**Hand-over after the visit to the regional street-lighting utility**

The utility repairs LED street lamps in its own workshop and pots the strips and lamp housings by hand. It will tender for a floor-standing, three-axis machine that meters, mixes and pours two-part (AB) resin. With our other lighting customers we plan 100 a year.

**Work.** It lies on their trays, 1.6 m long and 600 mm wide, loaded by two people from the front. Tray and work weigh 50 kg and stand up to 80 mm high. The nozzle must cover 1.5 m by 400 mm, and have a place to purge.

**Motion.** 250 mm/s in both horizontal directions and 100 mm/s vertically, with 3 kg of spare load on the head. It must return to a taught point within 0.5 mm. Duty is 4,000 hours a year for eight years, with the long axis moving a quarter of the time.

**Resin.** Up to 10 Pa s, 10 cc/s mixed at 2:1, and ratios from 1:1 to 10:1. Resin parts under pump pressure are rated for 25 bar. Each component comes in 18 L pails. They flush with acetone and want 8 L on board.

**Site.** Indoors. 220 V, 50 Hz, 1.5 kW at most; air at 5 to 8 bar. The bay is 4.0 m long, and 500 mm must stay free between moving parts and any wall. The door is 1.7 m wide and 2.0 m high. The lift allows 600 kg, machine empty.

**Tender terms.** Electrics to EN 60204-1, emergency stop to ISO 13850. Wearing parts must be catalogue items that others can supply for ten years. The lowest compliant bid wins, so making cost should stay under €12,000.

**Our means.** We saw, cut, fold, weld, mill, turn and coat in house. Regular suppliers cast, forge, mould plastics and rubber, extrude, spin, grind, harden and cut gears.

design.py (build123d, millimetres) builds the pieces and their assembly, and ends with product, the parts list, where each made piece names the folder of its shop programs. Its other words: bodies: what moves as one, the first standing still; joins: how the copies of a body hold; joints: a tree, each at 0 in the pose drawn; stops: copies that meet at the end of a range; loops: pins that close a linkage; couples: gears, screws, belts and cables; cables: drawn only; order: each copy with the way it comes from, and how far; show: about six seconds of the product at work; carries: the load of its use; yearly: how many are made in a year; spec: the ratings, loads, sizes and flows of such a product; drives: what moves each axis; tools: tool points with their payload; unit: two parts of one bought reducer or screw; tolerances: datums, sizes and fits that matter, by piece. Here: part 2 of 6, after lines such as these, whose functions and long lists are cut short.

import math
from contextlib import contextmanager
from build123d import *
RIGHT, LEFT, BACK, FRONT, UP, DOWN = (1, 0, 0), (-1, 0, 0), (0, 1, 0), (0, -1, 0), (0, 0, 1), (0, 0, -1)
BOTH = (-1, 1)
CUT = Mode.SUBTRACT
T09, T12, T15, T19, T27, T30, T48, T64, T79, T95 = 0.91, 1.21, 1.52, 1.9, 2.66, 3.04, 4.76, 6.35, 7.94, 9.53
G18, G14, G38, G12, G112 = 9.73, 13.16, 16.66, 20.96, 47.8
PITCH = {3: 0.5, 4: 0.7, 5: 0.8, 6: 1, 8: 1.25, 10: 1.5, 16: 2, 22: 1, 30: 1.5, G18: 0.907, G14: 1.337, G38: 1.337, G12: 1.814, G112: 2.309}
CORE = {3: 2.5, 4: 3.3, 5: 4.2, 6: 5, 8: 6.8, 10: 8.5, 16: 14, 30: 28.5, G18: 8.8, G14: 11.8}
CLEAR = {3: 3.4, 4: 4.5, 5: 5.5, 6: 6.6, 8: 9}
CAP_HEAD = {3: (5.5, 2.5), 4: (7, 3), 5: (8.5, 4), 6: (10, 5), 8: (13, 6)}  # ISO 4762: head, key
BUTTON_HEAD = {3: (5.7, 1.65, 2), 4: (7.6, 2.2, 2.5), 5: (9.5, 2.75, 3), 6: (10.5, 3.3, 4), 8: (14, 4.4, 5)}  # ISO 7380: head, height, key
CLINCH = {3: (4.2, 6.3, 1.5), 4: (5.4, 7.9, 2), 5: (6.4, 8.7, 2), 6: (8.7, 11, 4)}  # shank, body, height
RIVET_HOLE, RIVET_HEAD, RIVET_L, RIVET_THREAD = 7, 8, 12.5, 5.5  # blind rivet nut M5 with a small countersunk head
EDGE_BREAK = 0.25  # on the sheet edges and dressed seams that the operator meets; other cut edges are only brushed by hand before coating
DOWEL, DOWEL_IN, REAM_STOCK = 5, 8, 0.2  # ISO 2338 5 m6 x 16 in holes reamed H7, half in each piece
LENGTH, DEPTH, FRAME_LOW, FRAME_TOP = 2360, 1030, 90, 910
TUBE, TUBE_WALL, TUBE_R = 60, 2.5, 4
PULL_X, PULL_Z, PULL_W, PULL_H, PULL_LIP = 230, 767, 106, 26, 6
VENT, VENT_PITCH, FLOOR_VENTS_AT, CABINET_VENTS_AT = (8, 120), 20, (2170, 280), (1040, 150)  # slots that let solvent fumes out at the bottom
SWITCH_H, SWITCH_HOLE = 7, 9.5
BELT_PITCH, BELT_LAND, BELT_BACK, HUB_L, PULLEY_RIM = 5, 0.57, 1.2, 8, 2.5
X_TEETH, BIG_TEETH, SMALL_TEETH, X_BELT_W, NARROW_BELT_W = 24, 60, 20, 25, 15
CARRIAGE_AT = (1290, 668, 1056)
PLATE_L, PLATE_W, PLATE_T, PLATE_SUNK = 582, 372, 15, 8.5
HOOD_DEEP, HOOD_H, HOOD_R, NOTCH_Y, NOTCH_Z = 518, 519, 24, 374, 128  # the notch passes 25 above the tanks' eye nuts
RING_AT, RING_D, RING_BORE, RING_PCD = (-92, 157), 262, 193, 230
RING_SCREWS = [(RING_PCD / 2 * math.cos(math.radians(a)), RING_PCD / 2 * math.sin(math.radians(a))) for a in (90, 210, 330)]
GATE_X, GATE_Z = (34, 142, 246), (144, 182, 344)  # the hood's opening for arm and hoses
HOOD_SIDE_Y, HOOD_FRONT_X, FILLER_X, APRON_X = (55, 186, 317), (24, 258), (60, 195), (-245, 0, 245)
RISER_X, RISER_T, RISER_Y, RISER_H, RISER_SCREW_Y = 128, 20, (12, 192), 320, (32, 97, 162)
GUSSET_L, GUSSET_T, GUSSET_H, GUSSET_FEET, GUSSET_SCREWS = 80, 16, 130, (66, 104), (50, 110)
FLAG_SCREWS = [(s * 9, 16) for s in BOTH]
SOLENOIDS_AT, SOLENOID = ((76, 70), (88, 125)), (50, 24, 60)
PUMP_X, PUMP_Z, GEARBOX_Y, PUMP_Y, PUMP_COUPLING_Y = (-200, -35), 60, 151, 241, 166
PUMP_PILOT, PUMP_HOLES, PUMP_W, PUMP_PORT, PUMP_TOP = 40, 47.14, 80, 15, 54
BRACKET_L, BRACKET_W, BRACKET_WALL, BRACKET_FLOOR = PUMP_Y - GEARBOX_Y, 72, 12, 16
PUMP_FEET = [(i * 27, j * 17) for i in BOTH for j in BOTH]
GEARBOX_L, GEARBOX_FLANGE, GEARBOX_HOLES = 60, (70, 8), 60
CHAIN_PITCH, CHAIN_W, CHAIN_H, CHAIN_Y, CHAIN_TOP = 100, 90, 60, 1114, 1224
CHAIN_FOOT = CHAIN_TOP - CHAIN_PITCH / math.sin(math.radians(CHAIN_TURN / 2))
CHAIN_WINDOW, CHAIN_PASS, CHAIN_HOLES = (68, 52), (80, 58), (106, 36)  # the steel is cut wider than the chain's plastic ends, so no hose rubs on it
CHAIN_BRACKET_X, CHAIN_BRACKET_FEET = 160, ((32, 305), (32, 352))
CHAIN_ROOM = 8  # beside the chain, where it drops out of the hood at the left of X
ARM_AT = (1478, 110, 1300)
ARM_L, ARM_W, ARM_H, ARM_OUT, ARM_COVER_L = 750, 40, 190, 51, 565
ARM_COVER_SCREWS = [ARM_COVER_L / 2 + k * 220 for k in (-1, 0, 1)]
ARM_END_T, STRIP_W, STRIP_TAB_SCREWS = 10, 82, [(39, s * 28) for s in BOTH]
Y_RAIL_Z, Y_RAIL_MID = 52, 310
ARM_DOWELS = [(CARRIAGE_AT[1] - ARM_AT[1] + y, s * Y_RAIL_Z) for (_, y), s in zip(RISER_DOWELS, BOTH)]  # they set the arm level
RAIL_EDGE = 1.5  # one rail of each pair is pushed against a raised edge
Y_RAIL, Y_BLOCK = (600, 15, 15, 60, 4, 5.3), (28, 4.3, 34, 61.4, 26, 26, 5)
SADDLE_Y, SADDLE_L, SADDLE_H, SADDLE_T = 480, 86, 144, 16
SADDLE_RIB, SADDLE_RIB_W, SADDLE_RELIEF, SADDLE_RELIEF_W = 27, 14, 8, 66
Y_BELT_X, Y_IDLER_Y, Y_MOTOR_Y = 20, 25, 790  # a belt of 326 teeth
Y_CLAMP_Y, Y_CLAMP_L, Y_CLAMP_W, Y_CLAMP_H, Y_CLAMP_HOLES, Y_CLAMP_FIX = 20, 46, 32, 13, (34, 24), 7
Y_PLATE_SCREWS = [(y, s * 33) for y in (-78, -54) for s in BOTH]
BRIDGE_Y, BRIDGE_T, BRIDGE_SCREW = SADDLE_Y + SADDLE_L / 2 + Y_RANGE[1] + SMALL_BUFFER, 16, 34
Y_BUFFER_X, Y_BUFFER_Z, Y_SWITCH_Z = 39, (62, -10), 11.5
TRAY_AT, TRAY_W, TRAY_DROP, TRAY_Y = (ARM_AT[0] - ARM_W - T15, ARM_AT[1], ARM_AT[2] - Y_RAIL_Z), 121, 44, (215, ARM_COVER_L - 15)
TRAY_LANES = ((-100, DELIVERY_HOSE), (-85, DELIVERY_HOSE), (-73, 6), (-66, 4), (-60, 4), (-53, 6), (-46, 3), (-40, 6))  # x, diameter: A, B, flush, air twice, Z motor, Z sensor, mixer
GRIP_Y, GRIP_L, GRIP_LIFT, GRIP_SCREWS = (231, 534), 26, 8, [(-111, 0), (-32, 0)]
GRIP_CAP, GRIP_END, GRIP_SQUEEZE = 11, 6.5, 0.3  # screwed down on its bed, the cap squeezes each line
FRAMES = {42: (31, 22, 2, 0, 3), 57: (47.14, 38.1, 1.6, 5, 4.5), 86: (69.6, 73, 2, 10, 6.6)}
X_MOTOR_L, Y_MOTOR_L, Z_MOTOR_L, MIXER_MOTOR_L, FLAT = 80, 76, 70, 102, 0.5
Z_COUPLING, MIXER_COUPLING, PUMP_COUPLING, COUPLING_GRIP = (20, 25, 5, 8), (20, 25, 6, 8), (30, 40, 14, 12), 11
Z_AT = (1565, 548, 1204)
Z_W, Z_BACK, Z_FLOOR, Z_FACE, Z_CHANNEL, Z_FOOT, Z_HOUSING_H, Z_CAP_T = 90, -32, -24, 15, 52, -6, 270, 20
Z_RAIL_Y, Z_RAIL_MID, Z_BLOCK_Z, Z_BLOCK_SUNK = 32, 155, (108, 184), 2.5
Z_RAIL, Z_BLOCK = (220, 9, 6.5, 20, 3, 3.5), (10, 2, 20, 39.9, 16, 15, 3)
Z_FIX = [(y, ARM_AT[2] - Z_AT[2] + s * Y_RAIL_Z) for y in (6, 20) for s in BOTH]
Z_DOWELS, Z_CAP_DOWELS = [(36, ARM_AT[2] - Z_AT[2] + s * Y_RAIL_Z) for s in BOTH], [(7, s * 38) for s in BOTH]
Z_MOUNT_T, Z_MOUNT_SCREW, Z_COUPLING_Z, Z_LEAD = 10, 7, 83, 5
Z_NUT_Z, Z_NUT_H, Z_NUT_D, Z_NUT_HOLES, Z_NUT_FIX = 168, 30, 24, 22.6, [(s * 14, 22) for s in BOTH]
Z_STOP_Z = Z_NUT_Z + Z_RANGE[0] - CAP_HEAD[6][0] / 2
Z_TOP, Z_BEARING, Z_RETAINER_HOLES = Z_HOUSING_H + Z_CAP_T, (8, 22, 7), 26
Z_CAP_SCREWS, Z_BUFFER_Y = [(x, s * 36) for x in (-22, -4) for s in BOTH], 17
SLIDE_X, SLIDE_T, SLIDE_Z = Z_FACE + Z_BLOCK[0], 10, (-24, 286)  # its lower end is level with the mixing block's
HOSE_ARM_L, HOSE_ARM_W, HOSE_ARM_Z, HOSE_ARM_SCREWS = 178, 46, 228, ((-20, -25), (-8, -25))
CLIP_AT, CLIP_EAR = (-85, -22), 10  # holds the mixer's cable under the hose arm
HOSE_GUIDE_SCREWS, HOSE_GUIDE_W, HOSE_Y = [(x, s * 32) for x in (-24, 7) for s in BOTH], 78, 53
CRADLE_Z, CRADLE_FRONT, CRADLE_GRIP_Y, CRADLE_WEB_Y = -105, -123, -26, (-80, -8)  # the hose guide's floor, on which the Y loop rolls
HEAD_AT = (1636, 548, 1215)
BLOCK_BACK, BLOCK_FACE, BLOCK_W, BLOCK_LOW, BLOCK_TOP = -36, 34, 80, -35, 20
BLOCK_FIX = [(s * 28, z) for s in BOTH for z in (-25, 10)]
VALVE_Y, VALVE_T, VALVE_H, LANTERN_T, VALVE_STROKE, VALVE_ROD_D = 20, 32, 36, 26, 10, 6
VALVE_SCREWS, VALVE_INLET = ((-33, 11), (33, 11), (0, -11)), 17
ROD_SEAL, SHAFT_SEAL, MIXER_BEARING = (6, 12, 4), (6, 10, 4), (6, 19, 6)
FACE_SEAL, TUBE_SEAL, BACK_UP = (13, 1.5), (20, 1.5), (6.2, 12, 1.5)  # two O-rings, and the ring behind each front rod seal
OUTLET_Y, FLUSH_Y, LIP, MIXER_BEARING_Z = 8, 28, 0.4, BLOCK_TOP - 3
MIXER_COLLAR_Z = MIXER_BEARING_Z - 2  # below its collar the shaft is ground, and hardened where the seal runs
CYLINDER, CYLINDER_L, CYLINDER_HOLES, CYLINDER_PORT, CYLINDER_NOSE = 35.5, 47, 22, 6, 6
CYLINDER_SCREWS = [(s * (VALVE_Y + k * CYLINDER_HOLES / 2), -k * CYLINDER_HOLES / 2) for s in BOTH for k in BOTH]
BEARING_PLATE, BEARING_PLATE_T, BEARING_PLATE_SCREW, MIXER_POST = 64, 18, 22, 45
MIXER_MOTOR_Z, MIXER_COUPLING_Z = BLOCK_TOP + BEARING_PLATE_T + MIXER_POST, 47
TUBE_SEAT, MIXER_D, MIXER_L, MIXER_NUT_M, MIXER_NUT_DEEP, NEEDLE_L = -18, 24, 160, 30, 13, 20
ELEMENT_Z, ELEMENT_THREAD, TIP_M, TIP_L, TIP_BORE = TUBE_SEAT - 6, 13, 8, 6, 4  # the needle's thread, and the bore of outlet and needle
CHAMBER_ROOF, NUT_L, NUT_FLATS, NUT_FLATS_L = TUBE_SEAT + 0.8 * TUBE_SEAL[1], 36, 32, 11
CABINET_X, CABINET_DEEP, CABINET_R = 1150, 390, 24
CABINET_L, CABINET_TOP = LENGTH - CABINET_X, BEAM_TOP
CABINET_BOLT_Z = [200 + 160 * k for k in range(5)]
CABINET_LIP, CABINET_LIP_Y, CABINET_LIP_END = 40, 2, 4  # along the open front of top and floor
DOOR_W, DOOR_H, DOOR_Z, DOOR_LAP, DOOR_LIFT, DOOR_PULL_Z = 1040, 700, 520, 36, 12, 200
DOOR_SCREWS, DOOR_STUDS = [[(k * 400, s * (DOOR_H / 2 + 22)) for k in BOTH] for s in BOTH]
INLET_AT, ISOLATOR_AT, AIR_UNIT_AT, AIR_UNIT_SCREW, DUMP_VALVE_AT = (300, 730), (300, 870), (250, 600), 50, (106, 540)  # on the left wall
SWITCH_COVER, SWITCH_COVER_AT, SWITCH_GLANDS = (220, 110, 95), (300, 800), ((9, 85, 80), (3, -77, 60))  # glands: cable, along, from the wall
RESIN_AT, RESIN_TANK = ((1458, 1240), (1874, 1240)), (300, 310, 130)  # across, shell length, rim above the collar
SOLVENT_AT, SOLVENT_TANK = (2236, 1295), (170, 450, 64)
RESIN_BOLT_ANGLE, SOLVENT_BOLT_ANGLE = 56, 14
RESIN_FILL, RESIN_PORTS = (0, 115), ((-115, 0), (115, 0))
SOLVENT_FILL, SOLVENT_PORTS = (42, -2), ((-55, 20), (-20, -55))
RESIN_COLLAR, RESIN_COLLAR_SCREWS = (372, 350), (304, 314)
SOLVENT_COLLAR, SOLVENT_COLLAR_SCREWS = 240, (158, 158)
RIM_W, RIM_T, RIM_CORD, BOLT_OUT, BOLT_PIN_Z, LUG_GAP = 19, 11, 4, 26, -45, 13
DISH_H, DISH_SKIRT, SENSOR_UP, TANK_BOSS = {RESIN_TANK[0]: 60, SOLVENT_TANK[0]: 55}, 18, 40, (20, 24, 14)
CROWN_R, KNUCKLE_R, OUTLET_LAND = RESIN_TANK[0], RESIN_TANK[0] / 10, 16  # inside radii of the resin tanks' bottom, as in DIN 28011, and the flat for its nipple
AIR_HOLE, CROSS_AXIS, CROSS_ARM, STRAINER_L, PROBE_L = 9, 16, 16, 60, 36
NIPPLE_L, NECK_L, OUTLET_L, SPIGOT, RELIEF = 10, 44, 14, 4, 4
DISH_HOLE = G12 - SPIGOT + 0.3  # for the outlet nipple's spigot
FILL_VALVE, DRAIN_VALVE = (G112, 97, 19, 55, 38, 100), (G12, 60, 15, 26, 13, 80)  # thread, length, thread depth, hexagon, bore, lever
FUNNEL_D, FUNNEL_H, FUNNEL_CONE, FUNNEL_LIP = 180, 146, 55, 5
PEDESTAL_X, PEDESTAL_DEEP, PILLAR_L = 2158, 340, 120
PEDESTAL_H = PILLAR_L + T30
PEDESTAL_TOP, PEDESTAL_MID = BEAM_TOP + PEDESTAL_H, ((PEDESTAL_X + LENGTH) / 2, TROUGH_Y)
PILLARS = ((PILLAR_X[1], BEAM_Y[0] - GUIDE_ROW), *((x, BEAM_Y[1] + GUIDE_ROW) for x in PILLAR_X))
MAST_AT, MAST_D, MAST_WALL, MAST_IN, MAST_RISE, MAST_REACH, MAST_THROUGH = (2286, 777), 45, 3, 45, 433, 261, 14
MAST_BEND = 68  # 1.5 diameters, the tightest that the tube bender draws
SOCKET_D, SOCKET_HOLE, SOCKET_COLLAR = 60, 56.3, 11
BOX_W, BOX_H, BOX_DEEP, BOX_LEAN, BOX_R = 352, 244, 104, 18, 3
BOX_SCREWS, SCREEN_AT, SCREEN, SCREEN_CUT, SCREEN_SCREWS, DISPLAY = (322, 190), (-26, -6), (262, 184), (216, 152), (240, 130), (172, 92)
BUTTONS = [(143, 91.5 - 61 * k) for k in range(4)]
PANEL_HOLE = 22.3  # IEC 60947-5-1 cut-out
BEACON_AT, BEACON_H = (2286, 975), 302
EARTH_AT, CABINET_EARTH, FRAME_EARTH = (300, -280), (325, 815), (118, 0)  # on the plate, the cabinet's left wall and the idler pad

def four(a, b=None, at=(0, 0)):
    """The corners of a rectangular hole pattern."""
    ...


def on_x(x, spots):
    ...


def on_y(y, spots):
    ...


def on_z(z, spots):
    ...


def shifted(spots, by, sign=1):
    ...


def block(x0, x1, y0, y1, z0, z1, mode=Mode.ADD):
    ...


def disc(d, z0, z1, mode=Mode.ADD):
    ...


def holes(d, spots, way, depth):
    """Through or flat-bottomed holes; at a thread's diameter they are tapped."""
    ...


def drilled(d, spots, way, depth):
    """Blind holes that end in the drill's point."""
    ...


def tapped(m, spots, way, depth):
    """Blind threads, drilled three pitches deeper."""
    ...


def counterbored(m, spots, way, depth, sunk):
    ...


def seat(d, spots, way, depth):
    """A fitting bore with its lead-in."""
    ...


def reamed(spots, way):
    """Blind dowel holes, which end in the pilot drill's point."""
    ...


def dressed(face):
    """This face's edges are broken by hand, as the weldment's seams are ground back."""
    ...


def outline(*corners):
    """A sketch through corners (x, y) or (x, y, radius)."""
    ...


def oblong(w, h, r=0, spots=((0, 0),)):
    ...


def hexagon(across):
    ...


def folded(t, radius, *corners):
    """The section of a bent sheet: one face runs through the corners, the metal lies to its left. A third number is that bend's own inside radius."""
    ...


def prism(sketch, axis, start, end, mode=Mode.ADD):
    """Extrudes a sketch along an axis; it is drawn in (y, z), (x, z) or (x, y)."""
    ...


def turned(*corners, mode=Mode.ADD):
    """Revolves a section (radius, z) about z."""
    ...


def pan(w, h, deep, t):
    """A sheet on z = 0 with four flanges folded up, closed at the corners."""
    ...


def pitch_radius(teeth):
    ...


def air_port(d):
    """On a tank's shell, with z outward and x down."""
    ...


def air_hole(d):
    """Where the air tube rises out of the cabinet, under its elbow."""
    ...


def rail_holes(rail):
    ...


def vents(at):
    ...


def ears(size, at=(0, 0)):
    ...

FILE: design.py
def make_gusset():
    with BuildPart() as gusset:
        prism(outline((0, 0), (0, GUSSET_H), (-24, GUSSET_H, 6), (-GUSSET_L, 28, 6), (-GUSSET_L, 0)), "Y", -GUSSET_T / 2, GUSSET_T / 2)
        tapped(8, [(x - RISER_X, 0, 0) for x in GUSSET_FEET], UP, 17)
        tapped(6, [(0, 0, z) for z in GUSSET_SCREWS], LEFT, 17)
    return gusset.part


def make_home_flag():
    drop = CARRIAGE_AT[2] - PLATE_T - FRAME_TOP - SWITCH_H - 8
    with BuildPart() as flag:
        prism(folded(T15, T15, (26, 0), (0, 0), (0, -drop)), "X", -18, 18)
        holes(CLEAR[4], on_z(0, FLAG_SCREWS), DOWN, T15)
    return flag.part


def make_pump_bracket():
    """One block holds the pilots of gearbox (-y) and pump (+y) in line."""
    half, top = BRACKET_L / 2, PUMP_Z + BRACKET_W / 2
    side = [(half, 0), (half, top), (half - BRACKET_WALL, top), (half - BRACKET_WALL, BRACKET_FLOOR, 10)]
    with BuildPart() as bracket:
        prism(outline(*side, *[(-y, *rest) for y, *rest in side[::-1]]), "X", -BRACKET_W / 2, BRACKET_W / 2)
        for s in BOTH:
            seat(PUMP_PILOT, [(0, s * half, PUMP_Z)], (0, -s, 0), BRACKET_WALL)
        holes(CLEAR[5], on_y(half, four(PUMP_HOLES, at=(0, PUMP_Z))), FRONT, BRACKET_L)  # a key reaches the pump's screws through the other wall
        holes(5, on_y(-half, four(GEARBOX_HOLES, at=(0, PUMP_Z))), BACK, BRACKET_WALL)
        holes(CLEAR[6], on_z(0, PUMP_FEET), UP, BRACKET_FLOOR)
    return bracket.part


def make_chain_bracket():
    chain = (CHAIN_Y - CARRIAGE_AT[1], CHAIN_TOP - CARRIAGE_AT[2])
    front, rear, tip, low, high = 290, PLATE_W - 4, chain[0] + 64, chain[1] - 36, chain[1] + 40
    with BuildPart() as bracket:
        prism(folded(T48, T48, (0, 40), (0, 0), (46, 0)), "Y", front, rear)
        prism(outline((front, 40), (rear, 40), (rear, low, 4), (tip, low, 6), (tip, high, 6), (rear - 20, high, 20), (front, low, 20)), "X", 0, T48)
        prism(oblong(*CHAIN_PASS, 4, [chain]), "X", 0, T48, CUT)
        holes(CLEAR[5], on_x(0, four(*CHAIN_HOLES, at=chain)), RIGHT, T48)
        holes(7, on_z(0, CHAIN_BRACKET_FEET), UP, T48)
    return bracket.part


def make_hood_wrap():
    half, chain_y, chain_z = PLATE_L / 2 + T12, CHAIN_Y - CARRIAGE_AT[1], CHAIN_TOP - CARRIAGE_AT[2]
    with BuildPart() as hood:
        prism(folded(T12, HOOD_R, (half, -PLATE_T), (half, HOOD_H), (-half, HOOD_H), (-half, -PLATE_T)), "Y", 0, HOOD_DEEP)
        block(-half, half, NOTCH_Y, HOOD_DEEP, -PLATE_T, NOTCH_Z, CUT)  # passes over the tanks
        prism(oblong(CHAIN_W + 2 * CHAIN_ROOM, 2 * CHAIN_H, 6, [(chain_y, chain_z - 15)]), "X", -half, 0, CUT)  # the chain's way in
        holes(RING_BORE, [(*RING_AT, HOOD_H)], DOWN, T12)
        holes(CLINCH[4][0], on_z(HOOD_H, shifted(RING_SCREWS, RING_AT)), DOWN, T12)
        holes(CLEAR[4], [(-half, y, -PLATE_T / 2) for y in HOOD_SIDE_Y], RIGHT, T12)
    return hood.part


def hood_end(*lower_edge):
    half, low = PLATE_L / 2 + T12, lower_edge[0][1]
    return outline((-half, low), *lower_edge, (half, low), (half, HOOD_H, HOOD_R + T12), (-half, HOOD_H, HOOD_R + T12))


def make_hood_front():
    (hoses, left, right), (_, step, top) = GATE_X, GATE_Z
    with BuildPart() as front:
        prism(hood_end((hoses, -PLATE_T), (hoses, step, 3), (left, step, 3), (left, top, 3), (right, top, 3), (right, -PLATE_T)), "Y", -T12, 0)
        dressed(front.faces().sort_by(Axis.Y)[0])
        holes(CLEAR[4], [(x, 0, -PLATE_T / 2) for x in HOOD_FRONT_X], FRONT, T12)
    return front.part


def make_hood_back():
    with BuildPart() as back:
        prism(hood_end((0, NOTCH_Z)), "Y", 0, T12)
        dressed(back.faces().sort_by(Axis.Y)[-1])
    return back.part


def make_hood_filler():
    with BuildPart() as filler:
        block(GATE_X[0] + 1, GATE_X[2] - 1, -T12, 0, -PLATE_T, GATE_Z[0])
        holes(CLEAR[4], [(x, 0, -PLATE_T / 2) for x in FILLER_X], FRONT, T12)
    return filler.part


def make_hood_apron():
    """Shuts the hood's back below the notch, and the underside of its overhang, but for the chain's way down."""
    chain = CHAIN_Y - CARRIAGE_AT[1] - CHAIN_W / 2 - CHAIN_ROOM
    with BuildPart() as apron:
        prism(folded(T12, T12, (HOOD_DEEP - PLATE_W - 2, NOTCH_Z + T12), (0, NOTCH_Z + T12), (0, -PLATE_T)), "X", 1 - PLATE_L / 2, PLATE_L / 2 - 1)
        prism(outline((-PLATE_L, chain - PLATE_W), (CHAIN_BRACKET_X, chain - PLATE_W, 10), (CHAIN_BRACKET_X, HOOD_DEEP), (-PLATE_L, HOOD_DEEP)), "Z", 0, HOOD_H, CUT)
        holes(CLEAR[4], [(x, 0, -PLATE_T / 2) for x in APRON_X], BACK, T12)
    return apron.part


def make_hatch_disc(bore=0):
    with BuildPart() as plate:
        disc(RING_D, 0, T12)
        holes(CLEAR[4], on_z(0, RING_SCREWS), UP, T12)
        if bore:
            disc(bore, 0, T12, CUT)
    return plate.part


def make_hatch_ring():
    return make_hatch_disc(RING_BORE)


# ---------------------------------------------------------------- Y arm

def arm_section():
    """A three-cell extrusion; the rails and the riser bolt into its two webs."""
    with BuildSketch(mode=Mode.PRIVATE) as section:
        with Locations((-ARM_W / 2, 0)):
            RectangleRounded(ARM_W, ARM_H, 2)
        with Locations((0, Y_RAIL_Z - Y_RAIL[1] / 2)):
            Rectangle(RAIL_EDGE, 3, align=(Align.MIN, Align.MAX))
        with Locations((-21, 0)):
            RectangleRounded(26, 2 * Y_RAIL_Z - 12, 4, mode=CUT)
        with Locations(*[(-21, s * (Y_RAIL_Z + ARM_H / 2) / 2) for s in BOTH]):
            RectangleRounded(26, ARM_H / 2 - Y_RAIL_Z - 12, 4, mode=CUT)
    return section.sketch


def make_arm_beam():
    webs = [s * Y_RAIL_Z for s in BOTH]
    with BuildPart() as beam:
        prism(arm_section(), "Y", 0, ARM_L)
        tapped(4, [(0, Y_RAIL_MID + y, z) for y in rail_holes(Y_RAIL) for z in webs], LEFT, 12)
        tapped(4, [(-ARM_W, y, z) for y in ARM_COVER_SCREWS for z in webs], RIGHT, 10)
        tapped(6, [(-ARM_W, y + CARRIAGE_AT[1] - ARM_AT[1], z) for y in RISER_SCREW_Y for z in webs], RIGHT, 17)
        tapped(6, [(-ARM_W / 2, 0, z) for z in webs], BACK, 15)
        reamed(on_x(-ARM_W, ARM_DOWELS), RIGHT)
        holes(6, [(0, Y_IDLER_Y, 0)], LEFT, 8)
        holes(5, on_x(0, shifted(Y_PLATE_SCREWS, (Y_MOTOR_Y, 0)) + [(BRIDGE_Y + BRIDGE_T / 2, s * BRIDGE_SCREW) for s in BOTH]), LEFT, 8)
    return beam.part


def make_arm_end_plate():
    left, right, half = -ARM_W - 2, ARM_OUT + 1, ARM_H / 2 + 2
    with BuildPart() as plate:
        prism(outline((left, half, 3), (left, -32, 7), (left - 32, -32, 24), (left - 32, -half, 32), (right, -half, 3), (right, half, 3)), "Y", -ARM_END_T, 0)
        counterbored(6, [(-ARM_W / 2, -ARM_END_T, s * Y_RAIL_Z) for s in BOTH], BACK, ARM_END_T, 6)
        holes(4, on_y(0, STRIP_TAB_SCREWS + [(Y_BUFFER_X, Y_BUFFER_Z[0])]), FRONT, ARM_END_T)
    return plate.part


def make_arm_cover():
    left, top = -ARM_W - T15, ARM_H / 2 + T15
    with BuildPart() as cover:
        prism(folded(T15, T15, (ARM_OUT, top - 26), (ARM_OUT, top), (left, top), (left, Y_RAIL_Z - 10)), "Y", 0, ARM_COVER_L)
        holes(CLEAR[4], [(left, y, Y_RAIL_Z) for y in ARM_COVER_SCREWS], RIGHT, T15)
    return cover.part


def make_arm_strip():
    with BuildPart() as strip:
        prism(folded(T19, T19, (31, 0), (ARM_OUT, 0), (ARM_OUT, BRIDGE_Y + BRIDGE_T + 2)), "Z", -STRIP_W / 2, STRIP_W / 2)
        holes(CLEAR[4], on_y(0, STRIP_TAB_SCREWS), BACK, T19)
        holes(CLEAR[5], [(ARM_OUT, BRIDGE_Y + BRIDGE_T / 2, s * BRIDGE_SCREW) for s in BOTH], LEFT, T19)
    return strip.part


def make_arm_bridge():
    top, half = ARM_OUT - T19, STRIP_W / 2
    with BuildPart() as bridge:
        prism(outline((0, -half), (top, -half), (top, half), (0, half), (0, 24), (30, 24, 7), (30, -24, 7), (0, -24)), "Y", 0, BRIDGE_T)
        holes(CLEAR[5], [(top, BRIDGE_T / 2, s * BRIDGE_SCREW) for s in BOTH], LEFT, top)
        tapped(4, [(Y_BUFFER_X, 0, Y_BUFFER_Z[1])], BACK, 8)
        tapped(3, [(Y_BUFFER_X, 0, Y_SWITCH_Z + s * SWITCH_HOLE) for s in BOTH], BACK, 7)
    return bridge.part


def make_hose_tray():
    with BuildPart() as tray:
        prism(folded(T15, T15, (-TRAY_W, 14 - TRAY_DROP), (-TRAY_W, -TRAY_DROP), (0, -TRAY_DROP), (0, 9)), "Y", *TRAY_Y)
        holes(CLEAR[4], [(x, y + v, -TRAY_DROP) for y in GRIP_Y for x, v in GRIP_SCREWS], UP, T15)
        holes(CLEAR[4], [(0, y, 0) for y in ARM_COVER_SCREWS[1:]], LEFT, T15)
    return tray.part


def grip_grooves(side):
    """A point on the axis of each groove, and its diameter, in a hose clamp's bed (-1) or cap (1)."""
    return [((x, -GRIP_L / 2, GRIP_LIFT - side * GRIP_SQUEEZE / 2), d) for x, d in TRAY_LANES]


def grip_half(side, height, screw_hole):
    (left, _), (right, _) = GRIP_SCREWS
    plan = oblong(right - left + 2 * GRIP_END, GRIP_L, 2, [((left + right) / 2, 0)])
    with BuildPart() as half:
        prism(plan, "Z", *sorted((GRIP_LIFT, GRIP_LIFT + side * height)))
        for at, d in grip_grooves(side):
            holes(d, [at], BACK, GRIP_L)
        holes(screw_hole, on_z(GRIP_LIFT, GRIP_SCREWS), (0, 0, side), height)
    return half.part


def make_hose_clamp_bed():
    return grip_half(-1, GRIP_LIFT, CLEAR[4])


def make_hose_clamp():
    return grip_half(1, GRIP_CAP, 4)


def make_y_motor_plate():
    with BuildPart() as plate:
        prism(outline((-92, -41, 4), (38, -41, 4), (38, 41, 4), (-92, 41, 4)), "X", 0, T48)
        holes(PUMP_PILOT + 0.3, [(0, 0, 0)], RIGHT, T48)  # the gearbox's pilot
        holes(5, on_x(0, four(GEARBOX_HOLES)), RIGHT, T48)
        prism(oblong(13, CLEAR[5], CLEAR[5] / 2, Y_PLATE_SCREWS), "X", 0, T48, CUT)  # slots to tension the belt
    return plate.part


def saddle_block_screws():
    return [spot for s in BOTH for spot in four(*Y_BLOCK[4:6], at=(0, s * Y_RAIL_Z))]


def saddle_clamp_screws():
    return [(Y_CLAMP_Y + s * Y_CLAMP_FIX, pitch_radius(SMALL_TEETH) + BELT_BACK + Y_CLAMP_H / 2) for s in BOTH]


def on_saddle(spots):
    """The Z housing's holes, on the saddle's ribs."""
    return on_x(SADDLE_RIB, shifted(spots, (Z_AT[1] - ARM_AT[1] - SADDLE_Y, Z_AT[2] - ARM_AT[2])))


def make_saddle():
    with BuildPart() as saddle:
        block(0, SADDLE_T, -SADDLE_L / 2, SADDLE_L / 2, -SADDLE_H / 2, SADDLE_H / 2)
        prism(oblong(SADDLE_L, SADDLE_RIB_W, spots=[(0, s * Y_RAIL_Z) for s in BOTH]), "X", 0, SADDLE_RIB)  # ribs through the two slots
        prism(oblong(SADDLE_L, SADDLE_RELIEF_W), "X", 0, SADDLE_RELIEF, CUT)  # passes over the idler
        counterbored(4, on_x(SADDLE_T, saddle_block_screws() + saddle_clamp_screws()), LEFT, SADDLE_T, 4.5)
        tapped(5, on_saddle(Z_FIX), LEFT, 14)
        holes(DOWEL, on_saddle(Z_DOWELS), LEFT, SADDLE_RIB)  # open behind, where the reamer goes in for saddle and Z housing together
    return saddle.part


def make_y_belt_block():
    with BuildPart() as clamp:
        prism(oblong(Y_CLAMP_W, Y_CLAMP_L, 1), "Z", 0, Y_CLAMP_H)
        holes(4, on_z(0, four(*Y_CLAMP_HOLES[::-1])), UP, Y_CLAMP_H)
        tapped(4, [(Y_CLAMP_W / 2, s * Y_CLAMP_FIX, Y_CLAMP_H / 2) for s in BOTH], LEFT, 10)
    return clamp.part


# ---------------------------------------------------------------- Z axis

def z_rail_screws():
    return [(s * Z_RAIL_Y, Z_RAIL_MID + z) for s in BOTH for z in rail_holes(Z_RAIL)]


def z_block_screws():
    return [spot for s in BOTH for z in Z_BLOCK_Z for spot in four(Z_BLOCK[5], Z_BLOCK[4], at=(s * Z_RAIL_Y, z))]


def z_mount_screws():
    return [(s * Z_MOUNT_SCREW, Z_MOTOR_L + Z_MOUNT_T / 2) for s in BOTH]


def make_z_housing():
    floor = Z_FLOOR - Z_BACK
    with BuildPart() as housing:
        block(Z_BACK, Z_FACE, -Z_W / 2, Z_W / 2, Z_FOOT, Z_HOUSING_H)
        block(Z_FACE, Z_FACE + RAIL_EDGE, Z_RAIL_Y + Z_RAIL[1] / 2, Z_W / 2, Z_FOOT, Z_HOUSING_H)
        block(Z_FLOOR, Z_FACE, -Z_CHANNEL / 2, Z_CHANNEL / 2, Z_FOOT, Z_HOUSING_H, CUT)
        tapped(3, on_x(Z_FACE, z_rail_screws()), LEFT, 6.5)
        counterbored(5, on_x(Z_FLOOR, Z_FIX), LEFT, floor, 4)
        holes(6, [(Z_FLOOR, 0, Z_STOP_Z)], LEFT, floor)
        holes(4, on_x(Z_FLOOR, shifted(HOSE_ARM_SCREWS, (0, HOSE_ARM_Z))), LEFT, floor)
        counterbored(4, on_x(Z_BACK, z_mount_screws()), RIGHT, floor, 4.5)
        tapped(5, on_z(Z_HOUSING_H, Z_CAP_SCREWS), DOWN, 12)
        tapped(4, on_z(Z_FOOT, HOSE_GUIDE_SCREWS), UP, 10)
        reamed(on_x(Z_BACK, Z_DOWELS), RIGHT)
        reamed(on_z(Z_HOUSING_H, Z_CAP_DOWELS), DOWN)
    return housing.part


def make_z_motor_mount():
    with BuildPart() as mount:
        prism(outline((Z_FLOOR, -21), (21, -21, 3), (21, 21, 3), (Z_FLOOR, 21)), "Z", 0, Z_MOUNT_T)
        seat(FRAMES[42][1] + 0.1, [(0, 0, 0)], UP, Z_MOUNT_T)  # NEMA 17 face
        holes(CLEAR[3], on_z(0, four(FRAMES[42][0])), UP, Z_MOUNT_T)
        tapped(4, [(Z_FLOOR, s * Z_MOUNT_SCREW, Z_MOUNT_T / 2) for s in BOTH], RIGHT, 8)
    return mount.part

def make_z_cap():
    with BuildPart() as cap:
        prism(outline((Z_BACK, -Z_W / 2), (22, -Z_W / 2, 3), (22, Z_W / 2, 3), (Z_BACK, Z_W / 2)), "Z", -Z_CAP_T, 0)
        seat(Z_BEARING[1], [(0, 0, 0)], DOWN, 2 * Z_BEARING[2])
        holes(17, [(0, 0, 0)], DOWN, Z_CAP_T)
        counterbored(5, on_z(0, Z_CAP_SCREWS), DOWN, Z_CAP_T, 5)
        holes(DOWEL, on_z(0, Z_CAP_DOWELS), DOWN, Z_CAP_T)
        tapped(3, on_z(0, four(Z_RETAINER_HOLES)), DOWN, 6.5)
        tapped(4, [(0, -Z_BUFFER_Y, -Z_CAP_T)], UP, 8)
        tapped(3, [(s * SWITCH_HOLE, Z_BUFFER_Y, -Z_CAP_T) for s in BOTH], UP, 7)
    return cap.part


def make_z_retainer():
    with BuildPart() as plate:
        prism(oblong(36, 36, 5), "Z", 0, T30)
        disc(18, 0, T30, CUT)
        holes(CLEAR[3], on_z(0, four(Z_RETAINER_HOLES)), UP, T30)
    return plate.part


def make_z_nut_block():
    with BuildPart() as holder:
        prism(outline((Z_FLOOR + 2, -20, 4), (SLIDE_X, -20), (SLIDE_X, 20), (Z_FLOOR + 2, 20, 4)), "Z", 0, Z_NUT_H)
        seat(Z_NUT_D + 0.1, [(0, 0, 0)], UP, Z_NUT_H)
        tapped(4, on_z(0, four(Z_NUT_HOLES)), UP, 12)
        tapped(5, on_x(SLIDE_X, Z_NUT_FIX), LEFT, 12.5)
    return holder.part


def make_z_slide():
    with BuildPart() as slide:
        prism(oblong(Z_W, SLIDE_Z[1] - SLIDE_Z[0], 3, [(0, sum(SLIDE_Z) / 2)]), "X", 0, SLIDE_T)
        counterbored(3, on_x(SLIDE_T, z_block_screws()), LEFT, SLIDE_T, Z_BLOCK_SUNK)
        counterbored(5, on_x(SLIDE_T, shifted(Z_NUT_FIX, (0, Z_NUT_Z))), LEFT, SLIDE_T, 5)
        holes(CLEAR[5], on_x(0, shifted(BLOCK_FIX, (0, HEAD_AT[2] - Z_AT[2]))), RIGHT, SLIDE_T)
        holes(CLEAR[5], on_x(0, shifted(z_rail_screws(), (0, Z_RAIL[3]))), RIGHT, SLIDE_T)  # two rows through which a key reaches the rail screws
    return slide.part


def make_hose_arm():
    middle = (HOSE_ARM_W - Z_W) / 2
    with BuildPart() as arm:
        prism(folded(T48, T48, (0, -34), (0, 0), (-HOSE_ARM_L, 0)), "Y", -Z_W / 2, HOSE_ARM_W - Z_W / 2)
        fillet(arm.edges().filter_by(Axis.Z).group_by(Axis.X)[0], 8)
        holes(CLEAR[4], on_x(0, HOSE_ARM_SCREWS), LEFT, T48)
        holes(CLEAR[8], [(16 - HOSE_ARM_L, middle, 0)], DOWN, T48)
        holes(4, [(CLIP_AT[0], CLIP_AT[1] + CLIP_EAR, 0)], DOWN, T48)
    return arm.part


def make_hose_guide():
    """From the Z housing's foot it reaches under the arm and steps down; its floor bears the loop's lower run and moving clamp, and the lines leave behind its web."""
    web, half, (front, rear) = TRAY_AT[0] - Z_AT[0], HOSE_GUIDE_W / 2, CRADLE_WEB_Y
    left, right = web - TRAY_W, web - 26
    with BuildPart() as guide:
        prism(folded(T48, 8, (web + 26, Z_FOOT), (web, Z_FOOT), (web, CRADLE_Z), (right, CRADLE_Z)), "Y", front, rear)
        prism(outline((web + 26, front), (Z_BACK, -half), (Z_FACE, -half), (Z_FACE, half), (Z_BACK, half), (web + 26, rear)), "Z", Z_FOOT - T48, Z_FOOT)
        prism(outline((left, CRADLE_FRONT, 15), (right, CRADLE_FRONT, 15), (right, HOSE_Y, 8), (left, HOSE_Y, 40)), "Z", CRADLE_Z - T48, CRADLE_Z)
        holes(CLEAR[4], on_z(Z_FOOT, HOSE_GUIDE_SCREWS) + on_z(CRADLE_Z, shifted(GRIP_SCREWS, (web, CRADLE_GRIP_Y))), DOWN, T48)
        prism(oblong(56, Z_CHANNEL, 3, [(Z_FACE, 0)]), "Z", Z_FOOT - T48, Z_FOOT, CUT)  # for the leads of the Z motor and sensor
    return guide.part


# ---------------------------------------------------------------- mixing head

def make_mixing_block():
    drain = CHAMBER_ROOF + SHAFT_SEAL[2] + 3.8
    with BuildPart() as body:
        block(BLOCK_BACK, BLOCK_FACE, -BLOCK_W / 2, BLOCK_W / 2, BLOCK_LOW, BLOCK_TOP)
        seat(MIXER_BEARING[1], [(0, 0, BLOCK_TOP)], DOWN, BLOCK_TOP - MIXER_BEARING_Z)  # the lower bearing is the pilot of the bearing plate
        disc(14, MIXER_BEARING_Z - 3, BLOCK_TOP, CUT)
        drilled(9, [(0, 0, BLOCK_TOP)], DOWN, BLOCK_TOP - drain + 1.5)  # dry above the seal; a leak shows at the weep hole
        drilled(4, [(5, -BLOCK_W / 2, drain)], BACK, BLOCK_W / 2)
        disc(6.4, BLOCK_LOW, BLOCK_TOP, CUT)
        disc(MIXER_NUT_M, BLOCK_LOW, BLOCK_LOW + MIXER_NUT_DEEP, CUT)
        disc(CORE[MIXER_NUT_M], BLOCK_LOW, TUBE_SEAT, CUT)
        disc(TUBE_SEAL[0] + 2 * TUBE_SEAL[1], TUBE_SEAT, CHAMBER_ROOF, CUT)
        seat(SHAFT_SEAL[1], [(0, 0, CHAMBER_ROOF)], UP, SHAFT_SEAL[2])  # the seal lies flush with the chamber's roof, where the solvent washes it
        for s in BOTH:  # A and B stay apart until they leave into the tube
            holes(BACK_UP[1] + 0.5, [(BLOCK_FACE, s * VALVE_Y, 0)], LEFT, BACK_UP[2])
            drilled(9, [(BLOCK_FACE, s * VALVE_Y, 0)], LEFT, 18)
            drilled(4.5, [(BLOCK_FACE, s * VALVE_Y, 0)], LEFT, BLOCK_FACE + 3)
            holes(5, [(0, s * BLOCK_W / 2, 0)], (0, -s, 0), 7)
            drilled(CORE[5], [(0, s * BLOCK_W / 2, 0)], (0, -s, 0), BLOCK_W / 2 - OUTLET_Y + 0.5)
            drilled(3.5, [(0, s * OUTLET_Y, TUBE_SEAT)], UP, 3 - TUBE_SEAT)
        holes(5, [(0, FLUSH_Y, BLOCK_LOW)], UP, 7)
        drilled(CORE[5], [(0, FLUSH_Y, BLOCK_LOW)], UP, 12)
        drilled(3.5, [(0, FLUSH_Y, BLOCK_LOW)], UP, 3 - BLOCK_LOW)
        tapped(5, on_x(BLOCK_BACK, BLOCK_FIX), RIGHT, 12)
        tapped(5, on_x(BLOCK_FACE, VALVE_SCREWS), LEFT, 14)
        tapped(5, [(s * BEARING_PLATE_SCREW, 0, BLOCK_TOP) for s in BOTH], DOWN, 14)
    return body.part


def valve_axes():
    return [(s * VALVE_Y, 0) for s in BOTH]


def make_valve_body():
    groove = 0.8 * FACE_SEAL[1]
    with BuildPart() as body:
        prism(oblong(BLOCK_W, VALVE_H, 2), "X", 0, VALVE_T)
        holes(6.4, on_x(0, valve_axes()), RIGHT, VALVE_T)
        holes(FACE_SEAL[0] + 2 * FACE_SEAL[1], on_x(0, valve_axes()), RIGHT, groove)  # O-rings round the front seals close the joint with the block
        seat(ROD_SEAL[1], on_x(groove, valve_axes()), RIGHT, ROD_SEAL[2] - groove)
        seat(ROD_SEAL[1], on_x(VALVE_T, valve_axes()), LEFT, ROD_SEAL[2])
        drilled(9, on_x(VALVE_T, valve_axes()), LEFT, VALVE_T - 7)
        inlets = [(VALVE_INLET, s * VALVE_Y, -VALVE_H / 2) for s in BOTH]
        tapped(G18, inlets, UP, 7.5)  # G1/8 resin ports
        holes(5.5, inlets, UP, VALVE_H / 2)
        holes(CLEAR[5], on_x(0, VALVE_SCREWS), RIGHT, VALVE_T)
    return body.part


def make_valve_lantern():
    with BuildPart() as lantern:
        prism(oblong(BLOCK_W, VALVE_H, 2), "X", 0, LANTERN_T)
        holes(6.4, on_x(0, valve_axes()), RIGHT, LANTERN_T)
        holes(12, on_x(LANTERN_T, valve_axes()), LEFT, LANTERN_T - 4)
        holes(9, [(12, s * VALVE_Y, VALVE_H / 2) for s in BOTH], DOWN, VALVE_H)  # windows that show a leaking seal
        counterbored(5, on_x(LANTERN_T, VALVE_SCREWS), LEFT, LANTERN_T, 5.5)
        tapped(4, on_x(LANTERN_T, CYLINDER_SCREWS), LEFT, 10)
    return lantern.part


def make_valve_rod():
    """z = 0 is the front seal's outer face when shut. Pushed forward, the waist bridges that seal;
    drawn back, the tip sucks resin back. A ramp at each end of the waist opens the seals' lips."""
    r, shoulder = VALVE_ROD_D / 2, VALVE_T + LANTERN_T - CYLINDER_NOSE
    with BuildPart() as rod:
        turned((0, -4), (r - 0.6, -4), (r, -2.8), (r, 5), (1.9, 8), (1.9, 17), (r, 20), (r, shoulder), (1.5, shoulder), (1.5, shoulder + 2),
               (2, shoulder + 2), (2, shoulder + 7.5), (1.5, shoulder + 8), (0, shoulder + 8))
    return rod.part


def make_bearing_plate():
    with BuildPart() as plate:
        prism(oblong(BEARING_PLATE, BEARING_PLATE, 4), "Z", 0, BEARING_PLATE_T)
        seat(MIXER_BEARING[1], [(0, 0, 0)], UP, MIXER_BEARING_Z + 2 * MIXER_BEARING[2] - BLOCK_TOP)
        disc(14, 0, BEARING_PLATE_T, CUT)
        counterbored(5, [(s * BEARING_PLATE_SCREW, 0, BEARING_PLATE_T) for s in BOTH], DOWN, BEARING_PLATE_T, 5)
        tapped(4, on_z(BEARING_PLATE_T, four(FRAMES[57][0])), DOWN, 10)
    return plate.part


def make_mixer_shaft():
    r, low, top = MIXER_BEARING[0] / 2, ELEMENT_Z, MIXER_COUPLING_Z + COUPLING_GRIP
    tip = low - ELEMENT_THREAD + 1  # M5; turning clockwise from above draws the element tight
    with BuildPart() as shaft:
        turned((0, tip), (2, tip), (2.5, tip + 0.5), (2.5, low - 2), (1.9, low - 2), (1.9, low), (r - 0.25, low), (r, low + 0.7), (r, MIXER_COLLAR_Z),
               (4.5, MIXER_COLLAR_Z), (4.5, MIXER_BEARING_Z), (r, MIXER_BEARING_Z), (r, top - 0.5), (r - 0.5, top), (0, top))
        block(r - FLAT, r, -r, r, top - COUPLING_GRIP, top, CUT)
    return shaft.part


def make_mixer_nut():
    """z = 0 presses the tube's flange on its seat. It is run up by its knurl and tightened by its flats: 8 N m gives 1330 N, against 1040 N at 25 bar."""
    bore, r = MIXER_D / 2 + 0.15, MIXER_NUT_M / 2
    with BuildPart() as nut:
        turned((bore, 0), (r - 1.1, 0), (r - 1.1, -2.5), (r, -3.6), (r, -13), (r - 1.1, -13), (r - 1.1, -16), (18, -16), (18, 1 - NUT_L), (17, -NUT_L), (bore, -NUT_L))
        for s in BOTH:
            block(s * NUT_FLATS / 2, s * NUT_FLATS, -r, r, -NUT_L, NUT_FLATS_L - NUT_L, CUT)
    return nut.part


# ---------------------------------------------------------------- cabinet and tanks

def wall_screws():
    upright = ((SWITCH_COVER, SWITCH_COVER_AT), (SOLENOID, DUMP_VALVE_AT))
    return [CABINET_EARTH] + [(y, z + along) for size, (y, z) in upright for along, _ in ears(size)]


def make_cabinet_wall():
    rear, chain = CABINET_DEEP, (CHAIN_Y - DEPTH, CHAIN_FOOT)
    with BuildPart() as wall:
        prism(folded(T15, T15, (CABINET_L - 45, 0), (CABINET_L, 0), (CABINET_L, rear, CABINET_R), (0, rear, CABINET_R), (0, 0), (45, 0)),
              "Z", FRAME_LOW + T15, CABINET_TOP - T27)
        holes(7, [(x, 0, z) for x in (TUBE / 2, CABINET_L - TUBE / 2) for z in CABINET_BOLT_Z], BACK, T15)
        prism(oblong(DOOR_W, DOOR_H, 12, [(CABINET_L / 2, DOOR_Z)]), "Y", rear - T15, rear, CUT)
        holes(CLINCH[4][0], on_y(rear, shifted(DOOR_SCREWS + DOOR_STUDS, (CABINET_L / 2, DOOR_Z))), FRONT, T15)
        prism(oblong(*CHAIN_PASS, 4, [chain]), "X", 0, T15, CUT)
        holes(CLINCH[5][0], on_x(0, four(*CHAIN_HOLES, at=chain)), RIGHT, T15)
        holes(CLINCH[4][0], on_x(0, wall_screws()), RIGHT, T15)
        holes(PANEL_HOLE, on_x(0, [INLET_AT, ISOLATOR_AT, AIR_UNIT_AT]), RIGHT, T15)
        holes(CLEAR[5], [(0, AIR_UNIT_AT[0] + s * AIR_UNIT_SCREW, AIR_UNIT_AT[1]) for s in BOTH], RIGHT, T15)
    return wall.part


def cabinet_plan():
    return outline((0, 0), (CABINET_L, 0), (CABINET_L, CABINET_DEEP, CABINET_R + T15), (0, CABINET_DEEP, CABINET_R + T15))


def cabinet_lip(t, way):
    """Folds the front edge of a sheet, whose outer face is z = 0, up (1) or down (-1) behind the wall's returns."""
    prism(oblong(CABINET_L, 2 * (CABINET_LIP_Y + 2 * t), spots=[(CABINET_L / 2, 0)]), "Z", -t, t, CUT)
    corners = [(CABINET_LIP_Y, way * CABINET_LIP), (CABINET_LIP_Y, 0), (CABINET_LIP_Y + 3 * t, 0)]
    prism(folded(t, t, *corners[::way]), "X", CABINET_LIP_END, CABINET_L - CABINET_LIP_END)


def make_cabinet_floor():
    with BuildPart() as floor:
        prism(cabinet_plan(), "Z", 0, T15)
        dressed(floor.faces().sort_by(Axis.Z)[0])
        cabinet_lip(T15, 1)
        vents(CABINET_VENTS_AT)
    return floor.part


def make_cabinet_top():
    tanks = [(at, RESIN_TANK, RESIN_COLLAR_SCREWS) for at in RESIN_AT] + [(SOLVENT_AT, SOLVENT_TANK, SOLVENT_COLLAR_SCREWS)]
    with BuildPart() as top:
        prism(cabinet_plan(), "Z", -T27, 0)
        dressed(top.faces().sort_by(Axis.Z)[-1])
        cabinet_lip(T27, -1)
        for (x, y), tank, pattern in tanks:
            middle = (x - CABINET_X, y - DEPTH)
            holes(tank[0] + 4, on_z(0, [middle]), DOWN, T27)
            prism(oblong(32, 36, 4, [(middle[0], middle[1] - tank[0] / 2)]), "Z", -T27, 0, CUT)  # the sensor boss passes here
            holes(CLINCH[6][0], on_z(0, four(*pattern, at=middle)), DOWN, T27)
            holes(AIR_HOLE, on_z(0, shifted([air_hole(tank[0])], middle)), DOWN, T27)
    return top.part


def make_cabinet_door():
    """It hangs on two studs by its keyholes, and is lifted off by two pulls."""
    with BuildPart() as door:
        prism(oblong(DOOR_W + 2 * DOOR_LAP, DOOR_H + 2 * DOOR_LAP, 8), "Y", 0, T12)
        holes(CLEAR[5], on_y(0, DOOR_SCREWS), BACK, T12)
        holes(13, on_y(0, shifted(DOOR_STUDS, (0, -DOOR_LIFT))), BACK, T12)
        prism(oblong(7, DOOR_LIFT + 6, 3.5, shifted(DOOR_STUDS, (0, -DOOR_LIFT / 2))), "Y", 0, T12, CUT)
        prism(oblong(PULL_W + 0.3, PULL_H + 0.3, 1, [(s * PULL_X, DOOR_PULL_Z) for s in BOTH]), "Y", 0, T12, CUT)
    return door.part


def tank_shell(d, length, _):
    """z = 0 is the lid's underside; the shell's upper end is the inner wall of the seal groove."""
    with BuildPart() as shell:
        disc(d, -length, -0.5)
        disc(d - 2 * T19, -length, 0, CUT)
        holes(TANK_BOSS[0] + 0.6, [(0, -d / 2, SENSOR_UP - length)], BACK, 5)
        with Locations(air_port(d)):
            Cylinder(TANK_BOSS[0] / 2 + 0.3, 10, mode=CUT)
    return shell.part


def dish_section(d):
    return folded(T19, 8, (DISH_HOLE / 2, 0), (24, 0), (d / 2, DISH_H[d] - DISH_SKIRT), (d / 2, DISH_H[d]))


def crowned_section(d):
    """The wall of a torispherical head: land, crown, knuckle and straight skirt, each tangent to the next."""
    slope = math.degrees(math.asin((d / 2 - T19 - KNUCKLE_R - OUTLET_LAND) / (CROWN_R - KNUCKLE_R)))
    crown_at = Vector(OUTLET_LAND, CROWN_R + T19)
    knuckle_at = crown_at + Vector(0, KNUCKLE_R - CROWN_R).rotate(Axis.Z, slope)
    with BuildSketch(mode=Mode.PRIVATE) as section:
        with BuildLine():
            for wall in (0, T19):
                crown = CenterArc(crown_at, CROWN_R + wall, -90, slope)
                knuckle = CenterArc(knuckle_at, KNUCKLE_R + wall, slope - 90, 90 - slope)
                Line((DISH_HOLE / 2, T19 - wall), crown @ 0)
                Line(knuckle @ 1, (d / 2 - T19 + wall, DISH_H[d]))
            Line((DISH_HOLE / 2, 0), (DISH_HOLE / 2, T19))
            Line((d / 2 - T19, DISH_H[d]), (d / 2, DISH_H[d]))
        make_face()
    return section.sketch


def tank_dish(section):
    with BuildPart() as dish:
        revolve(Plane.XZ * section, Axis.Z)
    return dish.part


def tank_rim(d, *_):
    bore, groove, edge, deep = d / 2 + 0.15, d / 2 + 5.5, d / 2 + RIM_W, 0.8 * RIM_CORD
    with BuildPart() as rim:
        turned((bore, -RIM_T), (edge, -RIM_T), (edge, 0), (groove, 0), (groove, -deep), (bore, -deep))
    return rim.part


def tank_lug(d, _, height):
    """x = 0 is the shell's crest between two lugs; the upper edge lies under the rim, the lower on the collar."""
    root = round(-LUG_GAP ** 2 / (4 * d), 2)
    with BuildPart() as lug:
        prism(outline((root, -RIM_T), (root, -height), (BOLT_OUT + 13, -height), (BOLT_OUT + 13, -RIM_T, 10)), "Y", -T48 / 2, T48 / 2)
        holes(10.3, [(BOLT_OUT, -T48 / 2, BOLT_PIN_Z)], BACK, T48)
    return lug.part


def tank_lid(d, angle, fill, ports):
    with BuildPart() as lid:
        with BuildSketch():
            Circle(d / 2 + RIM_W)
            with PolarLocations(d / 2 + BOLT_OUT - 6, 4, angle):  # forked ears for the swing bolts
                RectangleRounded(40, 32, 5)
            with PolarLocations(d / 2 + BOLT_OUT + 10, 4, angle):
                SlotCenterToCenter(20, 11, mode=CUT)
        extrude(amount=T95)
        dressed(lid.faces().sort_by(Axis.Z)[-1])
        holes(G112 - SPIGOT + 0.3, on_z(0, [fill]), UP, T95)
        holes(G14, on_z(0, ports), UP, T95)  # G1/4, plugged; for a vacuum line and a return line
    return lid.part


def collar_holes(d, pattern):
    disc(d + 0.4, 0, T30, CUT)
    holes(7, on_z(0, four(*pattern)), UP, T30)


def make_resin_shell():
    return tank_shell(*RESIN_TANK)


def make_resin_dish():
    return tank_dish(crowned_section(RESIN_TANK[0]))


def make_resin_rim():
    return tank_rim(*RESIN_TANK)


def make_resin_lug():
    return tank_lug(*RESIN_TANK)


def make_resin_lid():
    return tank_lid(RESIN_TANK[0], RESIN_BOLT_ANGLE, RESIN_FILL, RESIN_PORTS)


def make_resin_collar():
    with BuildPart() as collar:
        prism(oblong(*RESIN_COLLAR, 6), "Z", 0, T30)
        dressed(collar.faces().sort_by(Axis.Z)[-1])
        collar_holes(RESIN_TANK[0], RESIN_COLLAR_SCREWS)
        holes(AIR_HOLE + 6, on_z(0, [air_hole(RESIN_TANK[0])]), UP, T30)
    return collar.part


def make_solvent_shell():
    return tank_shell(*SOLVENT_TANK)


def make_solvent_dish():
    return tank_dish(dish_section(SOLVENT_TANK[0]))


def make_solvent_rim():
    return tank_rim(*SOLVENT_TANK)


def make_solvent_lug():
    return tank_lug(*SOLVENT_TANK)


def make_solvent_lid():
    return tank_lid(SOLVENT_TANK[0], SOLVENT_BOLT_ANGLE, SOLVENT_FILL, SOLVENT_PORTS)


def make_solvent_collar():
    with BuildPart() as collar:
        disc(SOLVENT_COLLAR, 0, T30)
        collar_holes(SOLVENT_TANK[0], SOLVENT_COLLAR_SCREWS)
    return collar.part


def weld_nipple(valve, plain):
    """A nipple with the valve's ISO 228 thread; its shoulder on z = 0, its spigot in the hole below."""
    thread, bore, end = valve[0], valve[4] / 2, plain + valve[2] - 2
    r, spigot, root = thread / 2, (thread - SPIGOT) / 2, thread / 2 - 0.75 * PITCH[thread]
    with BuildPart() as nipple:
        turned((bore, -2), (spigot, -2), (spigot, 0), (r + 1, 0), (r + 1, plain), (root, plain), (root, plain + RELIEF), (r, plain + RELIEF),
               (r, end - r + root), (root, end), (bore, end))
    return nipple.part


def make_lid_nipple():
    return weld_nipple(FILL_VALVE, NIPPLE_L)


def make_funnel_neck():
    return weld_nipple(FILL_VALVE, NECK_L)


def make_outlet_nipple():
    return weld_nipple(DRAIN_VALVE, OUTLET_L)


def make_tank_boss():
    spigot, d, length = TANK_BOSS
    with BuildPart() as socket:
        turned((G14 / 2, -2), (spigot / 2, -2), (spigot / 2, 0), (d / 2, 0), (d / 2, length - 0.5), (d / 2 - 0.5, length), (G14 / 2, length))  # G1/4
    return socket.part


def funnel_section():
    r = FUNNEL_D / 2
    return folded(T12, 5, ((G112 - SPIGOT) / 2 + 0.15, 0), (30, 0), (r, FUNNEL_CONE), (r, FUNNEL_H - 3, 2), (r + FUNNEL_LIP, FUNNEL_H - 1))


def make_funnel():
    wall = funnel_section()
    with BuildPart() as funnel:
        with BuildSketch(Plane.XZ) as section:
            add(wall)
            chamfer(section.vertices().sort_by(Axis.X)[-2:], EDGE_BREAK)
        revolve(axis=Axis.Z)
    return funnel.part


# ---------------------------------------------------------------- pedestal and operator box

def make_pedestal():
    """Drawn as it is folded, top down."""
    def top(spots):
        return [(x - PEDESTAL_MID[0], PEDESTAL_MID[1] - y, 0) for x, y in spots]
    with BuildPart() as cover:
        pan(LENGTH - PEDESTAL_X, PEDESTAL_DEEP, PEDESTAL_H, T30)
        holes(SOCKET_HOLE, top([MAST_AT]), UP, T30)
        holes(PANEL_HOLE, top([BEACON_AT]), UP, T30)
        holes(CLEAR[6], top(PILLARS), UP, T30)
    return cover.part


def make_socket_plate():
    """Under the pedestal's top, it spreads the mast's moment to the walls"""
    with BuildPart() as plate:
        prism(oblong(LENGTH - PEDESTAL_X - 24, 110, 6, [(PEDESTAL_MID[0] - MAST_AT[0], 0)]), "Z", -T64, 0)
        disc(SOCKET_HOLE, -T64, 0, CUT)
    return plate.part


def make_mast_socket():
    bore, r, low = MAST_D / 2 + 0.15, SOCKET_D / 2, -MAST_IN - 5
    with BuildPart() as socket:
        turned((19, low), (r - 2.5, low), (r - 2, low + 0.5), (r - 2, 0), (r, 0), (r, SOCKET_COLLAR - 1), (r - 1, SOCKET_COLLAR),
               (bore + 0.5, SOCKET_COLLAR), (bore, SOCKET_COLLAR - 0.5), (bore, -MAST_IN), (19, -MAST_IN))
        for way in (LEFT, BACK):  # set screws lock the swivel
            holes(6, [(0, 0, SOCKET_COLLAR / 2)], way, r)
    return socket.part


def make_mast():
    with BuildPart() as mast:
        with BuildLine(Plane.XZ):
            FilletPolyline((0, 0), (0, MAST_RISE), (MAST_REACH + MAST_THROUGH, MAST_RISE), radius=MAST_BEND)
        with BuildSketch():
            Circle(MAST_D / 2)
            Circle(MAST_D / 2 - MAST_WALL, mode=CUT)
        sweep()
    return mast.part


def make_box_back():
    lean = math.radians(BOX_LEAN)
    with BuildPart() as back:
        prism(oblong(BOX_W - 4, BOX_H, 3), "Z", -T48 / 2, T48 / 2)
        dressed(back.faces().sort_by(Axis.Z)[0])
        prism(oblong(MAST_D + 0.3, round(MAST_D / math.cos(lean) + T48 * math.tan(lean) + 0.4, 1), MAST_D), "Z", -T48, T48, CUT)
        holes(CLEAR[5], on_z(-T48, four(*BOX_SCREWS)), UP, 2 * T48)
    return back.part


def make_box_wrap():
    half = BOX_W / 2
    with BuildPart() as wrap:
        prism(folded(T15, BOX_R, (half - 24, 0), (half, 0), (half, BOX_DEEP), (-half, BOX_DEEP), (-half, 0), (24 - half, 0)), "Y", T15 - BOX_H / 2, BOX_H / 2 - T15)
        prism(oblong(SCREEN_CUT[0] + 1, SCREEN_CUT[1] + 1, 1, [SCREEN_AT]), "Z", BOX_DEEP - T15, BOX_DEEP, CUT)
        holes(CLEAR[4], on_z(BOX_DEEP, four(*SCREEN_SCREWS, at=SCREEN_AT)), DOWN, T15)
        holes(PANEL_HOLE, on_z(BOX_DEEP, BUTTONS), DOWN, T15)
        holes(CLINCH[5][0], on_z(0, four(*BOX_SCREWS)), UP, T15)
    return wrap.part


def make_box_end():
    with BuildPart() as end:
        prism(oblong(BOX_W, BOX_DEEP, BOX_R + T15, [(0, BOX_DEEP / 2)]), "Y", -T15 / 2, T15 / 2)
    return end.part


# ---------------------------------------------------------------- bought: fasteners

def make_cap_screw(m, length):
    head, key = CAP_HEAD[m]
    with BuildPart() as screw:
        turned((0, -length), (0.4 * m, -length), (m / 2, 0.1 * m - length), (m / 2, 0), (head / 2, 0), (head / 2, 0.9 * m), (0.45 * head, m), (0, m))
        prism(hexagon(key), "Z", 0.45 * m, m, CUT)
    return screw.part


def make_button_screw(m, length):
    head, height, key = BUTTON_HEAD[m]
    with BuildPart() as screw:
        turned((0, -length), (0.4 * m, -length), (m / 2, 0.1 * m - length), (m / 2, 0), (head / 2, 0), (head / 2, height, 0.85 * height), (0, height))
        prism(hexagon(key), "Z", 0.35 * height, height, CUT)
    return screw.part


def make_hex_bolt(m, length, across, height):
    with BuildPart() as bolt:
        turned((0, -length), (0.4 * m, -length), (m / 2, 0.1 * m - length), (m / 2, 0), (0, 0))
        prism(hexagon(across), "Z", 0, height)
    return bolt.part


def make_set_screw(m, length):
    with BuildPart() as screw:
        turned((0, -length), (0.35 * m, -length), (m / 2, 0.15 * m - length), (m / 2, 0), (0, 0))
        prism(hexagon(m / 2), "Z", -0.4 * length, 0, CUT)
    return screw.part


def make_nut(m, across, height):
    with BuildPart() as nut:
        prism(hexagon(across), "Z", 0, height)
        disc(m, 0, height, CUT)
    return nut.part


def make_lock_nut():
    with BuildPart() as nut:
        prism(hexagon(13), "Z", 0, 6.8)
        turned((0, 6.8), (6.1, 6.8), (5.2, 9.2), (0, 9.2))
        disc(8, 0, 10, CUT)
    return nut.part


def make_flange_nut():
    with BuildPart() as nut:
        prism(hexagon(10), "Z", 0, 6)
        turned((0, 0), (7.1, 0), (7.1, 1.1), (4.8, 2), (0, 2))
        disc(6, 0, 6, CUT)
    return nut.part


def make_rivet_nut():
    r, head, neck = RIVET_HOLE / 2, RIVET_HEAD / 2, RIVET_THREAD - RIVET_L
    with BuildPart() as nut:
        turned((2.8, 0), (head, 0), (r, r - head), (r, -RIVET_L), (2.5, -RIVET_L), (2.5, neck), (2.8, neck))
    return nut.part


def make_ring(bore, d, height):
    with BuildPart() as ring:
        disc(d, 0, height)
        disc(bore, 0, height, CUT)
    return ring.part


def make_dowel():
    r, lead, length = DOWEL / 2 + 0.006, DOWEL / 10, 2 * DOWEL_IN
    with BuildPart() as dowel:
        turned((0, 0), (r - lead, 0), (r, lead), (r, length - lead), (r - lead, length), (0, length))
    return dowel.part


def make_clinch_nut(m):
    shank, d, height = CLINCH[m]
    with BuildPart() as nut:
        turned((m / 2, -0.9), (shank / 2, -0.9), (shank / 2, 0), (d / 2, 0), (d / 2, height), (m / 2, height))
    return nut.part


def make_slot_nut():
    with BuildPart() as nut:
        prism(outline((-7.6, 0), (-7.6, -2.8), (-5, -5.4), (5, -5.4), (7.6, -2.8), (7.6, 0), (3.9, 0), (3.9, 1.2), (-3.9, 1.2), (-3.9, 0)), "X", -9, 9)
        disc(5, -6, 2, CUT)
    return nut.part


def make_standoff(m, across, length):
    with BuildPart() as post:
        prism(hexagon(across), "Z", 0, length)
        disc(m, -8, 0)
        disc(m, length - 12, length, CUT)
    return post.part


def make_collar_screw(neck, neck_l, head):
    """The door's keyhole stud and thumb screw, both M4."""
    with BuildPart() as screw:
        turned((0, -8), (1.6, -8), (2, -7.6), (2, 0), (neck / 2, 0), (neck / 2, neck_l), (head / 2, neck_l), (head / 2, neck_l + 3.5, 0.8), (0, neck_l + 3.5))
    return screw.part
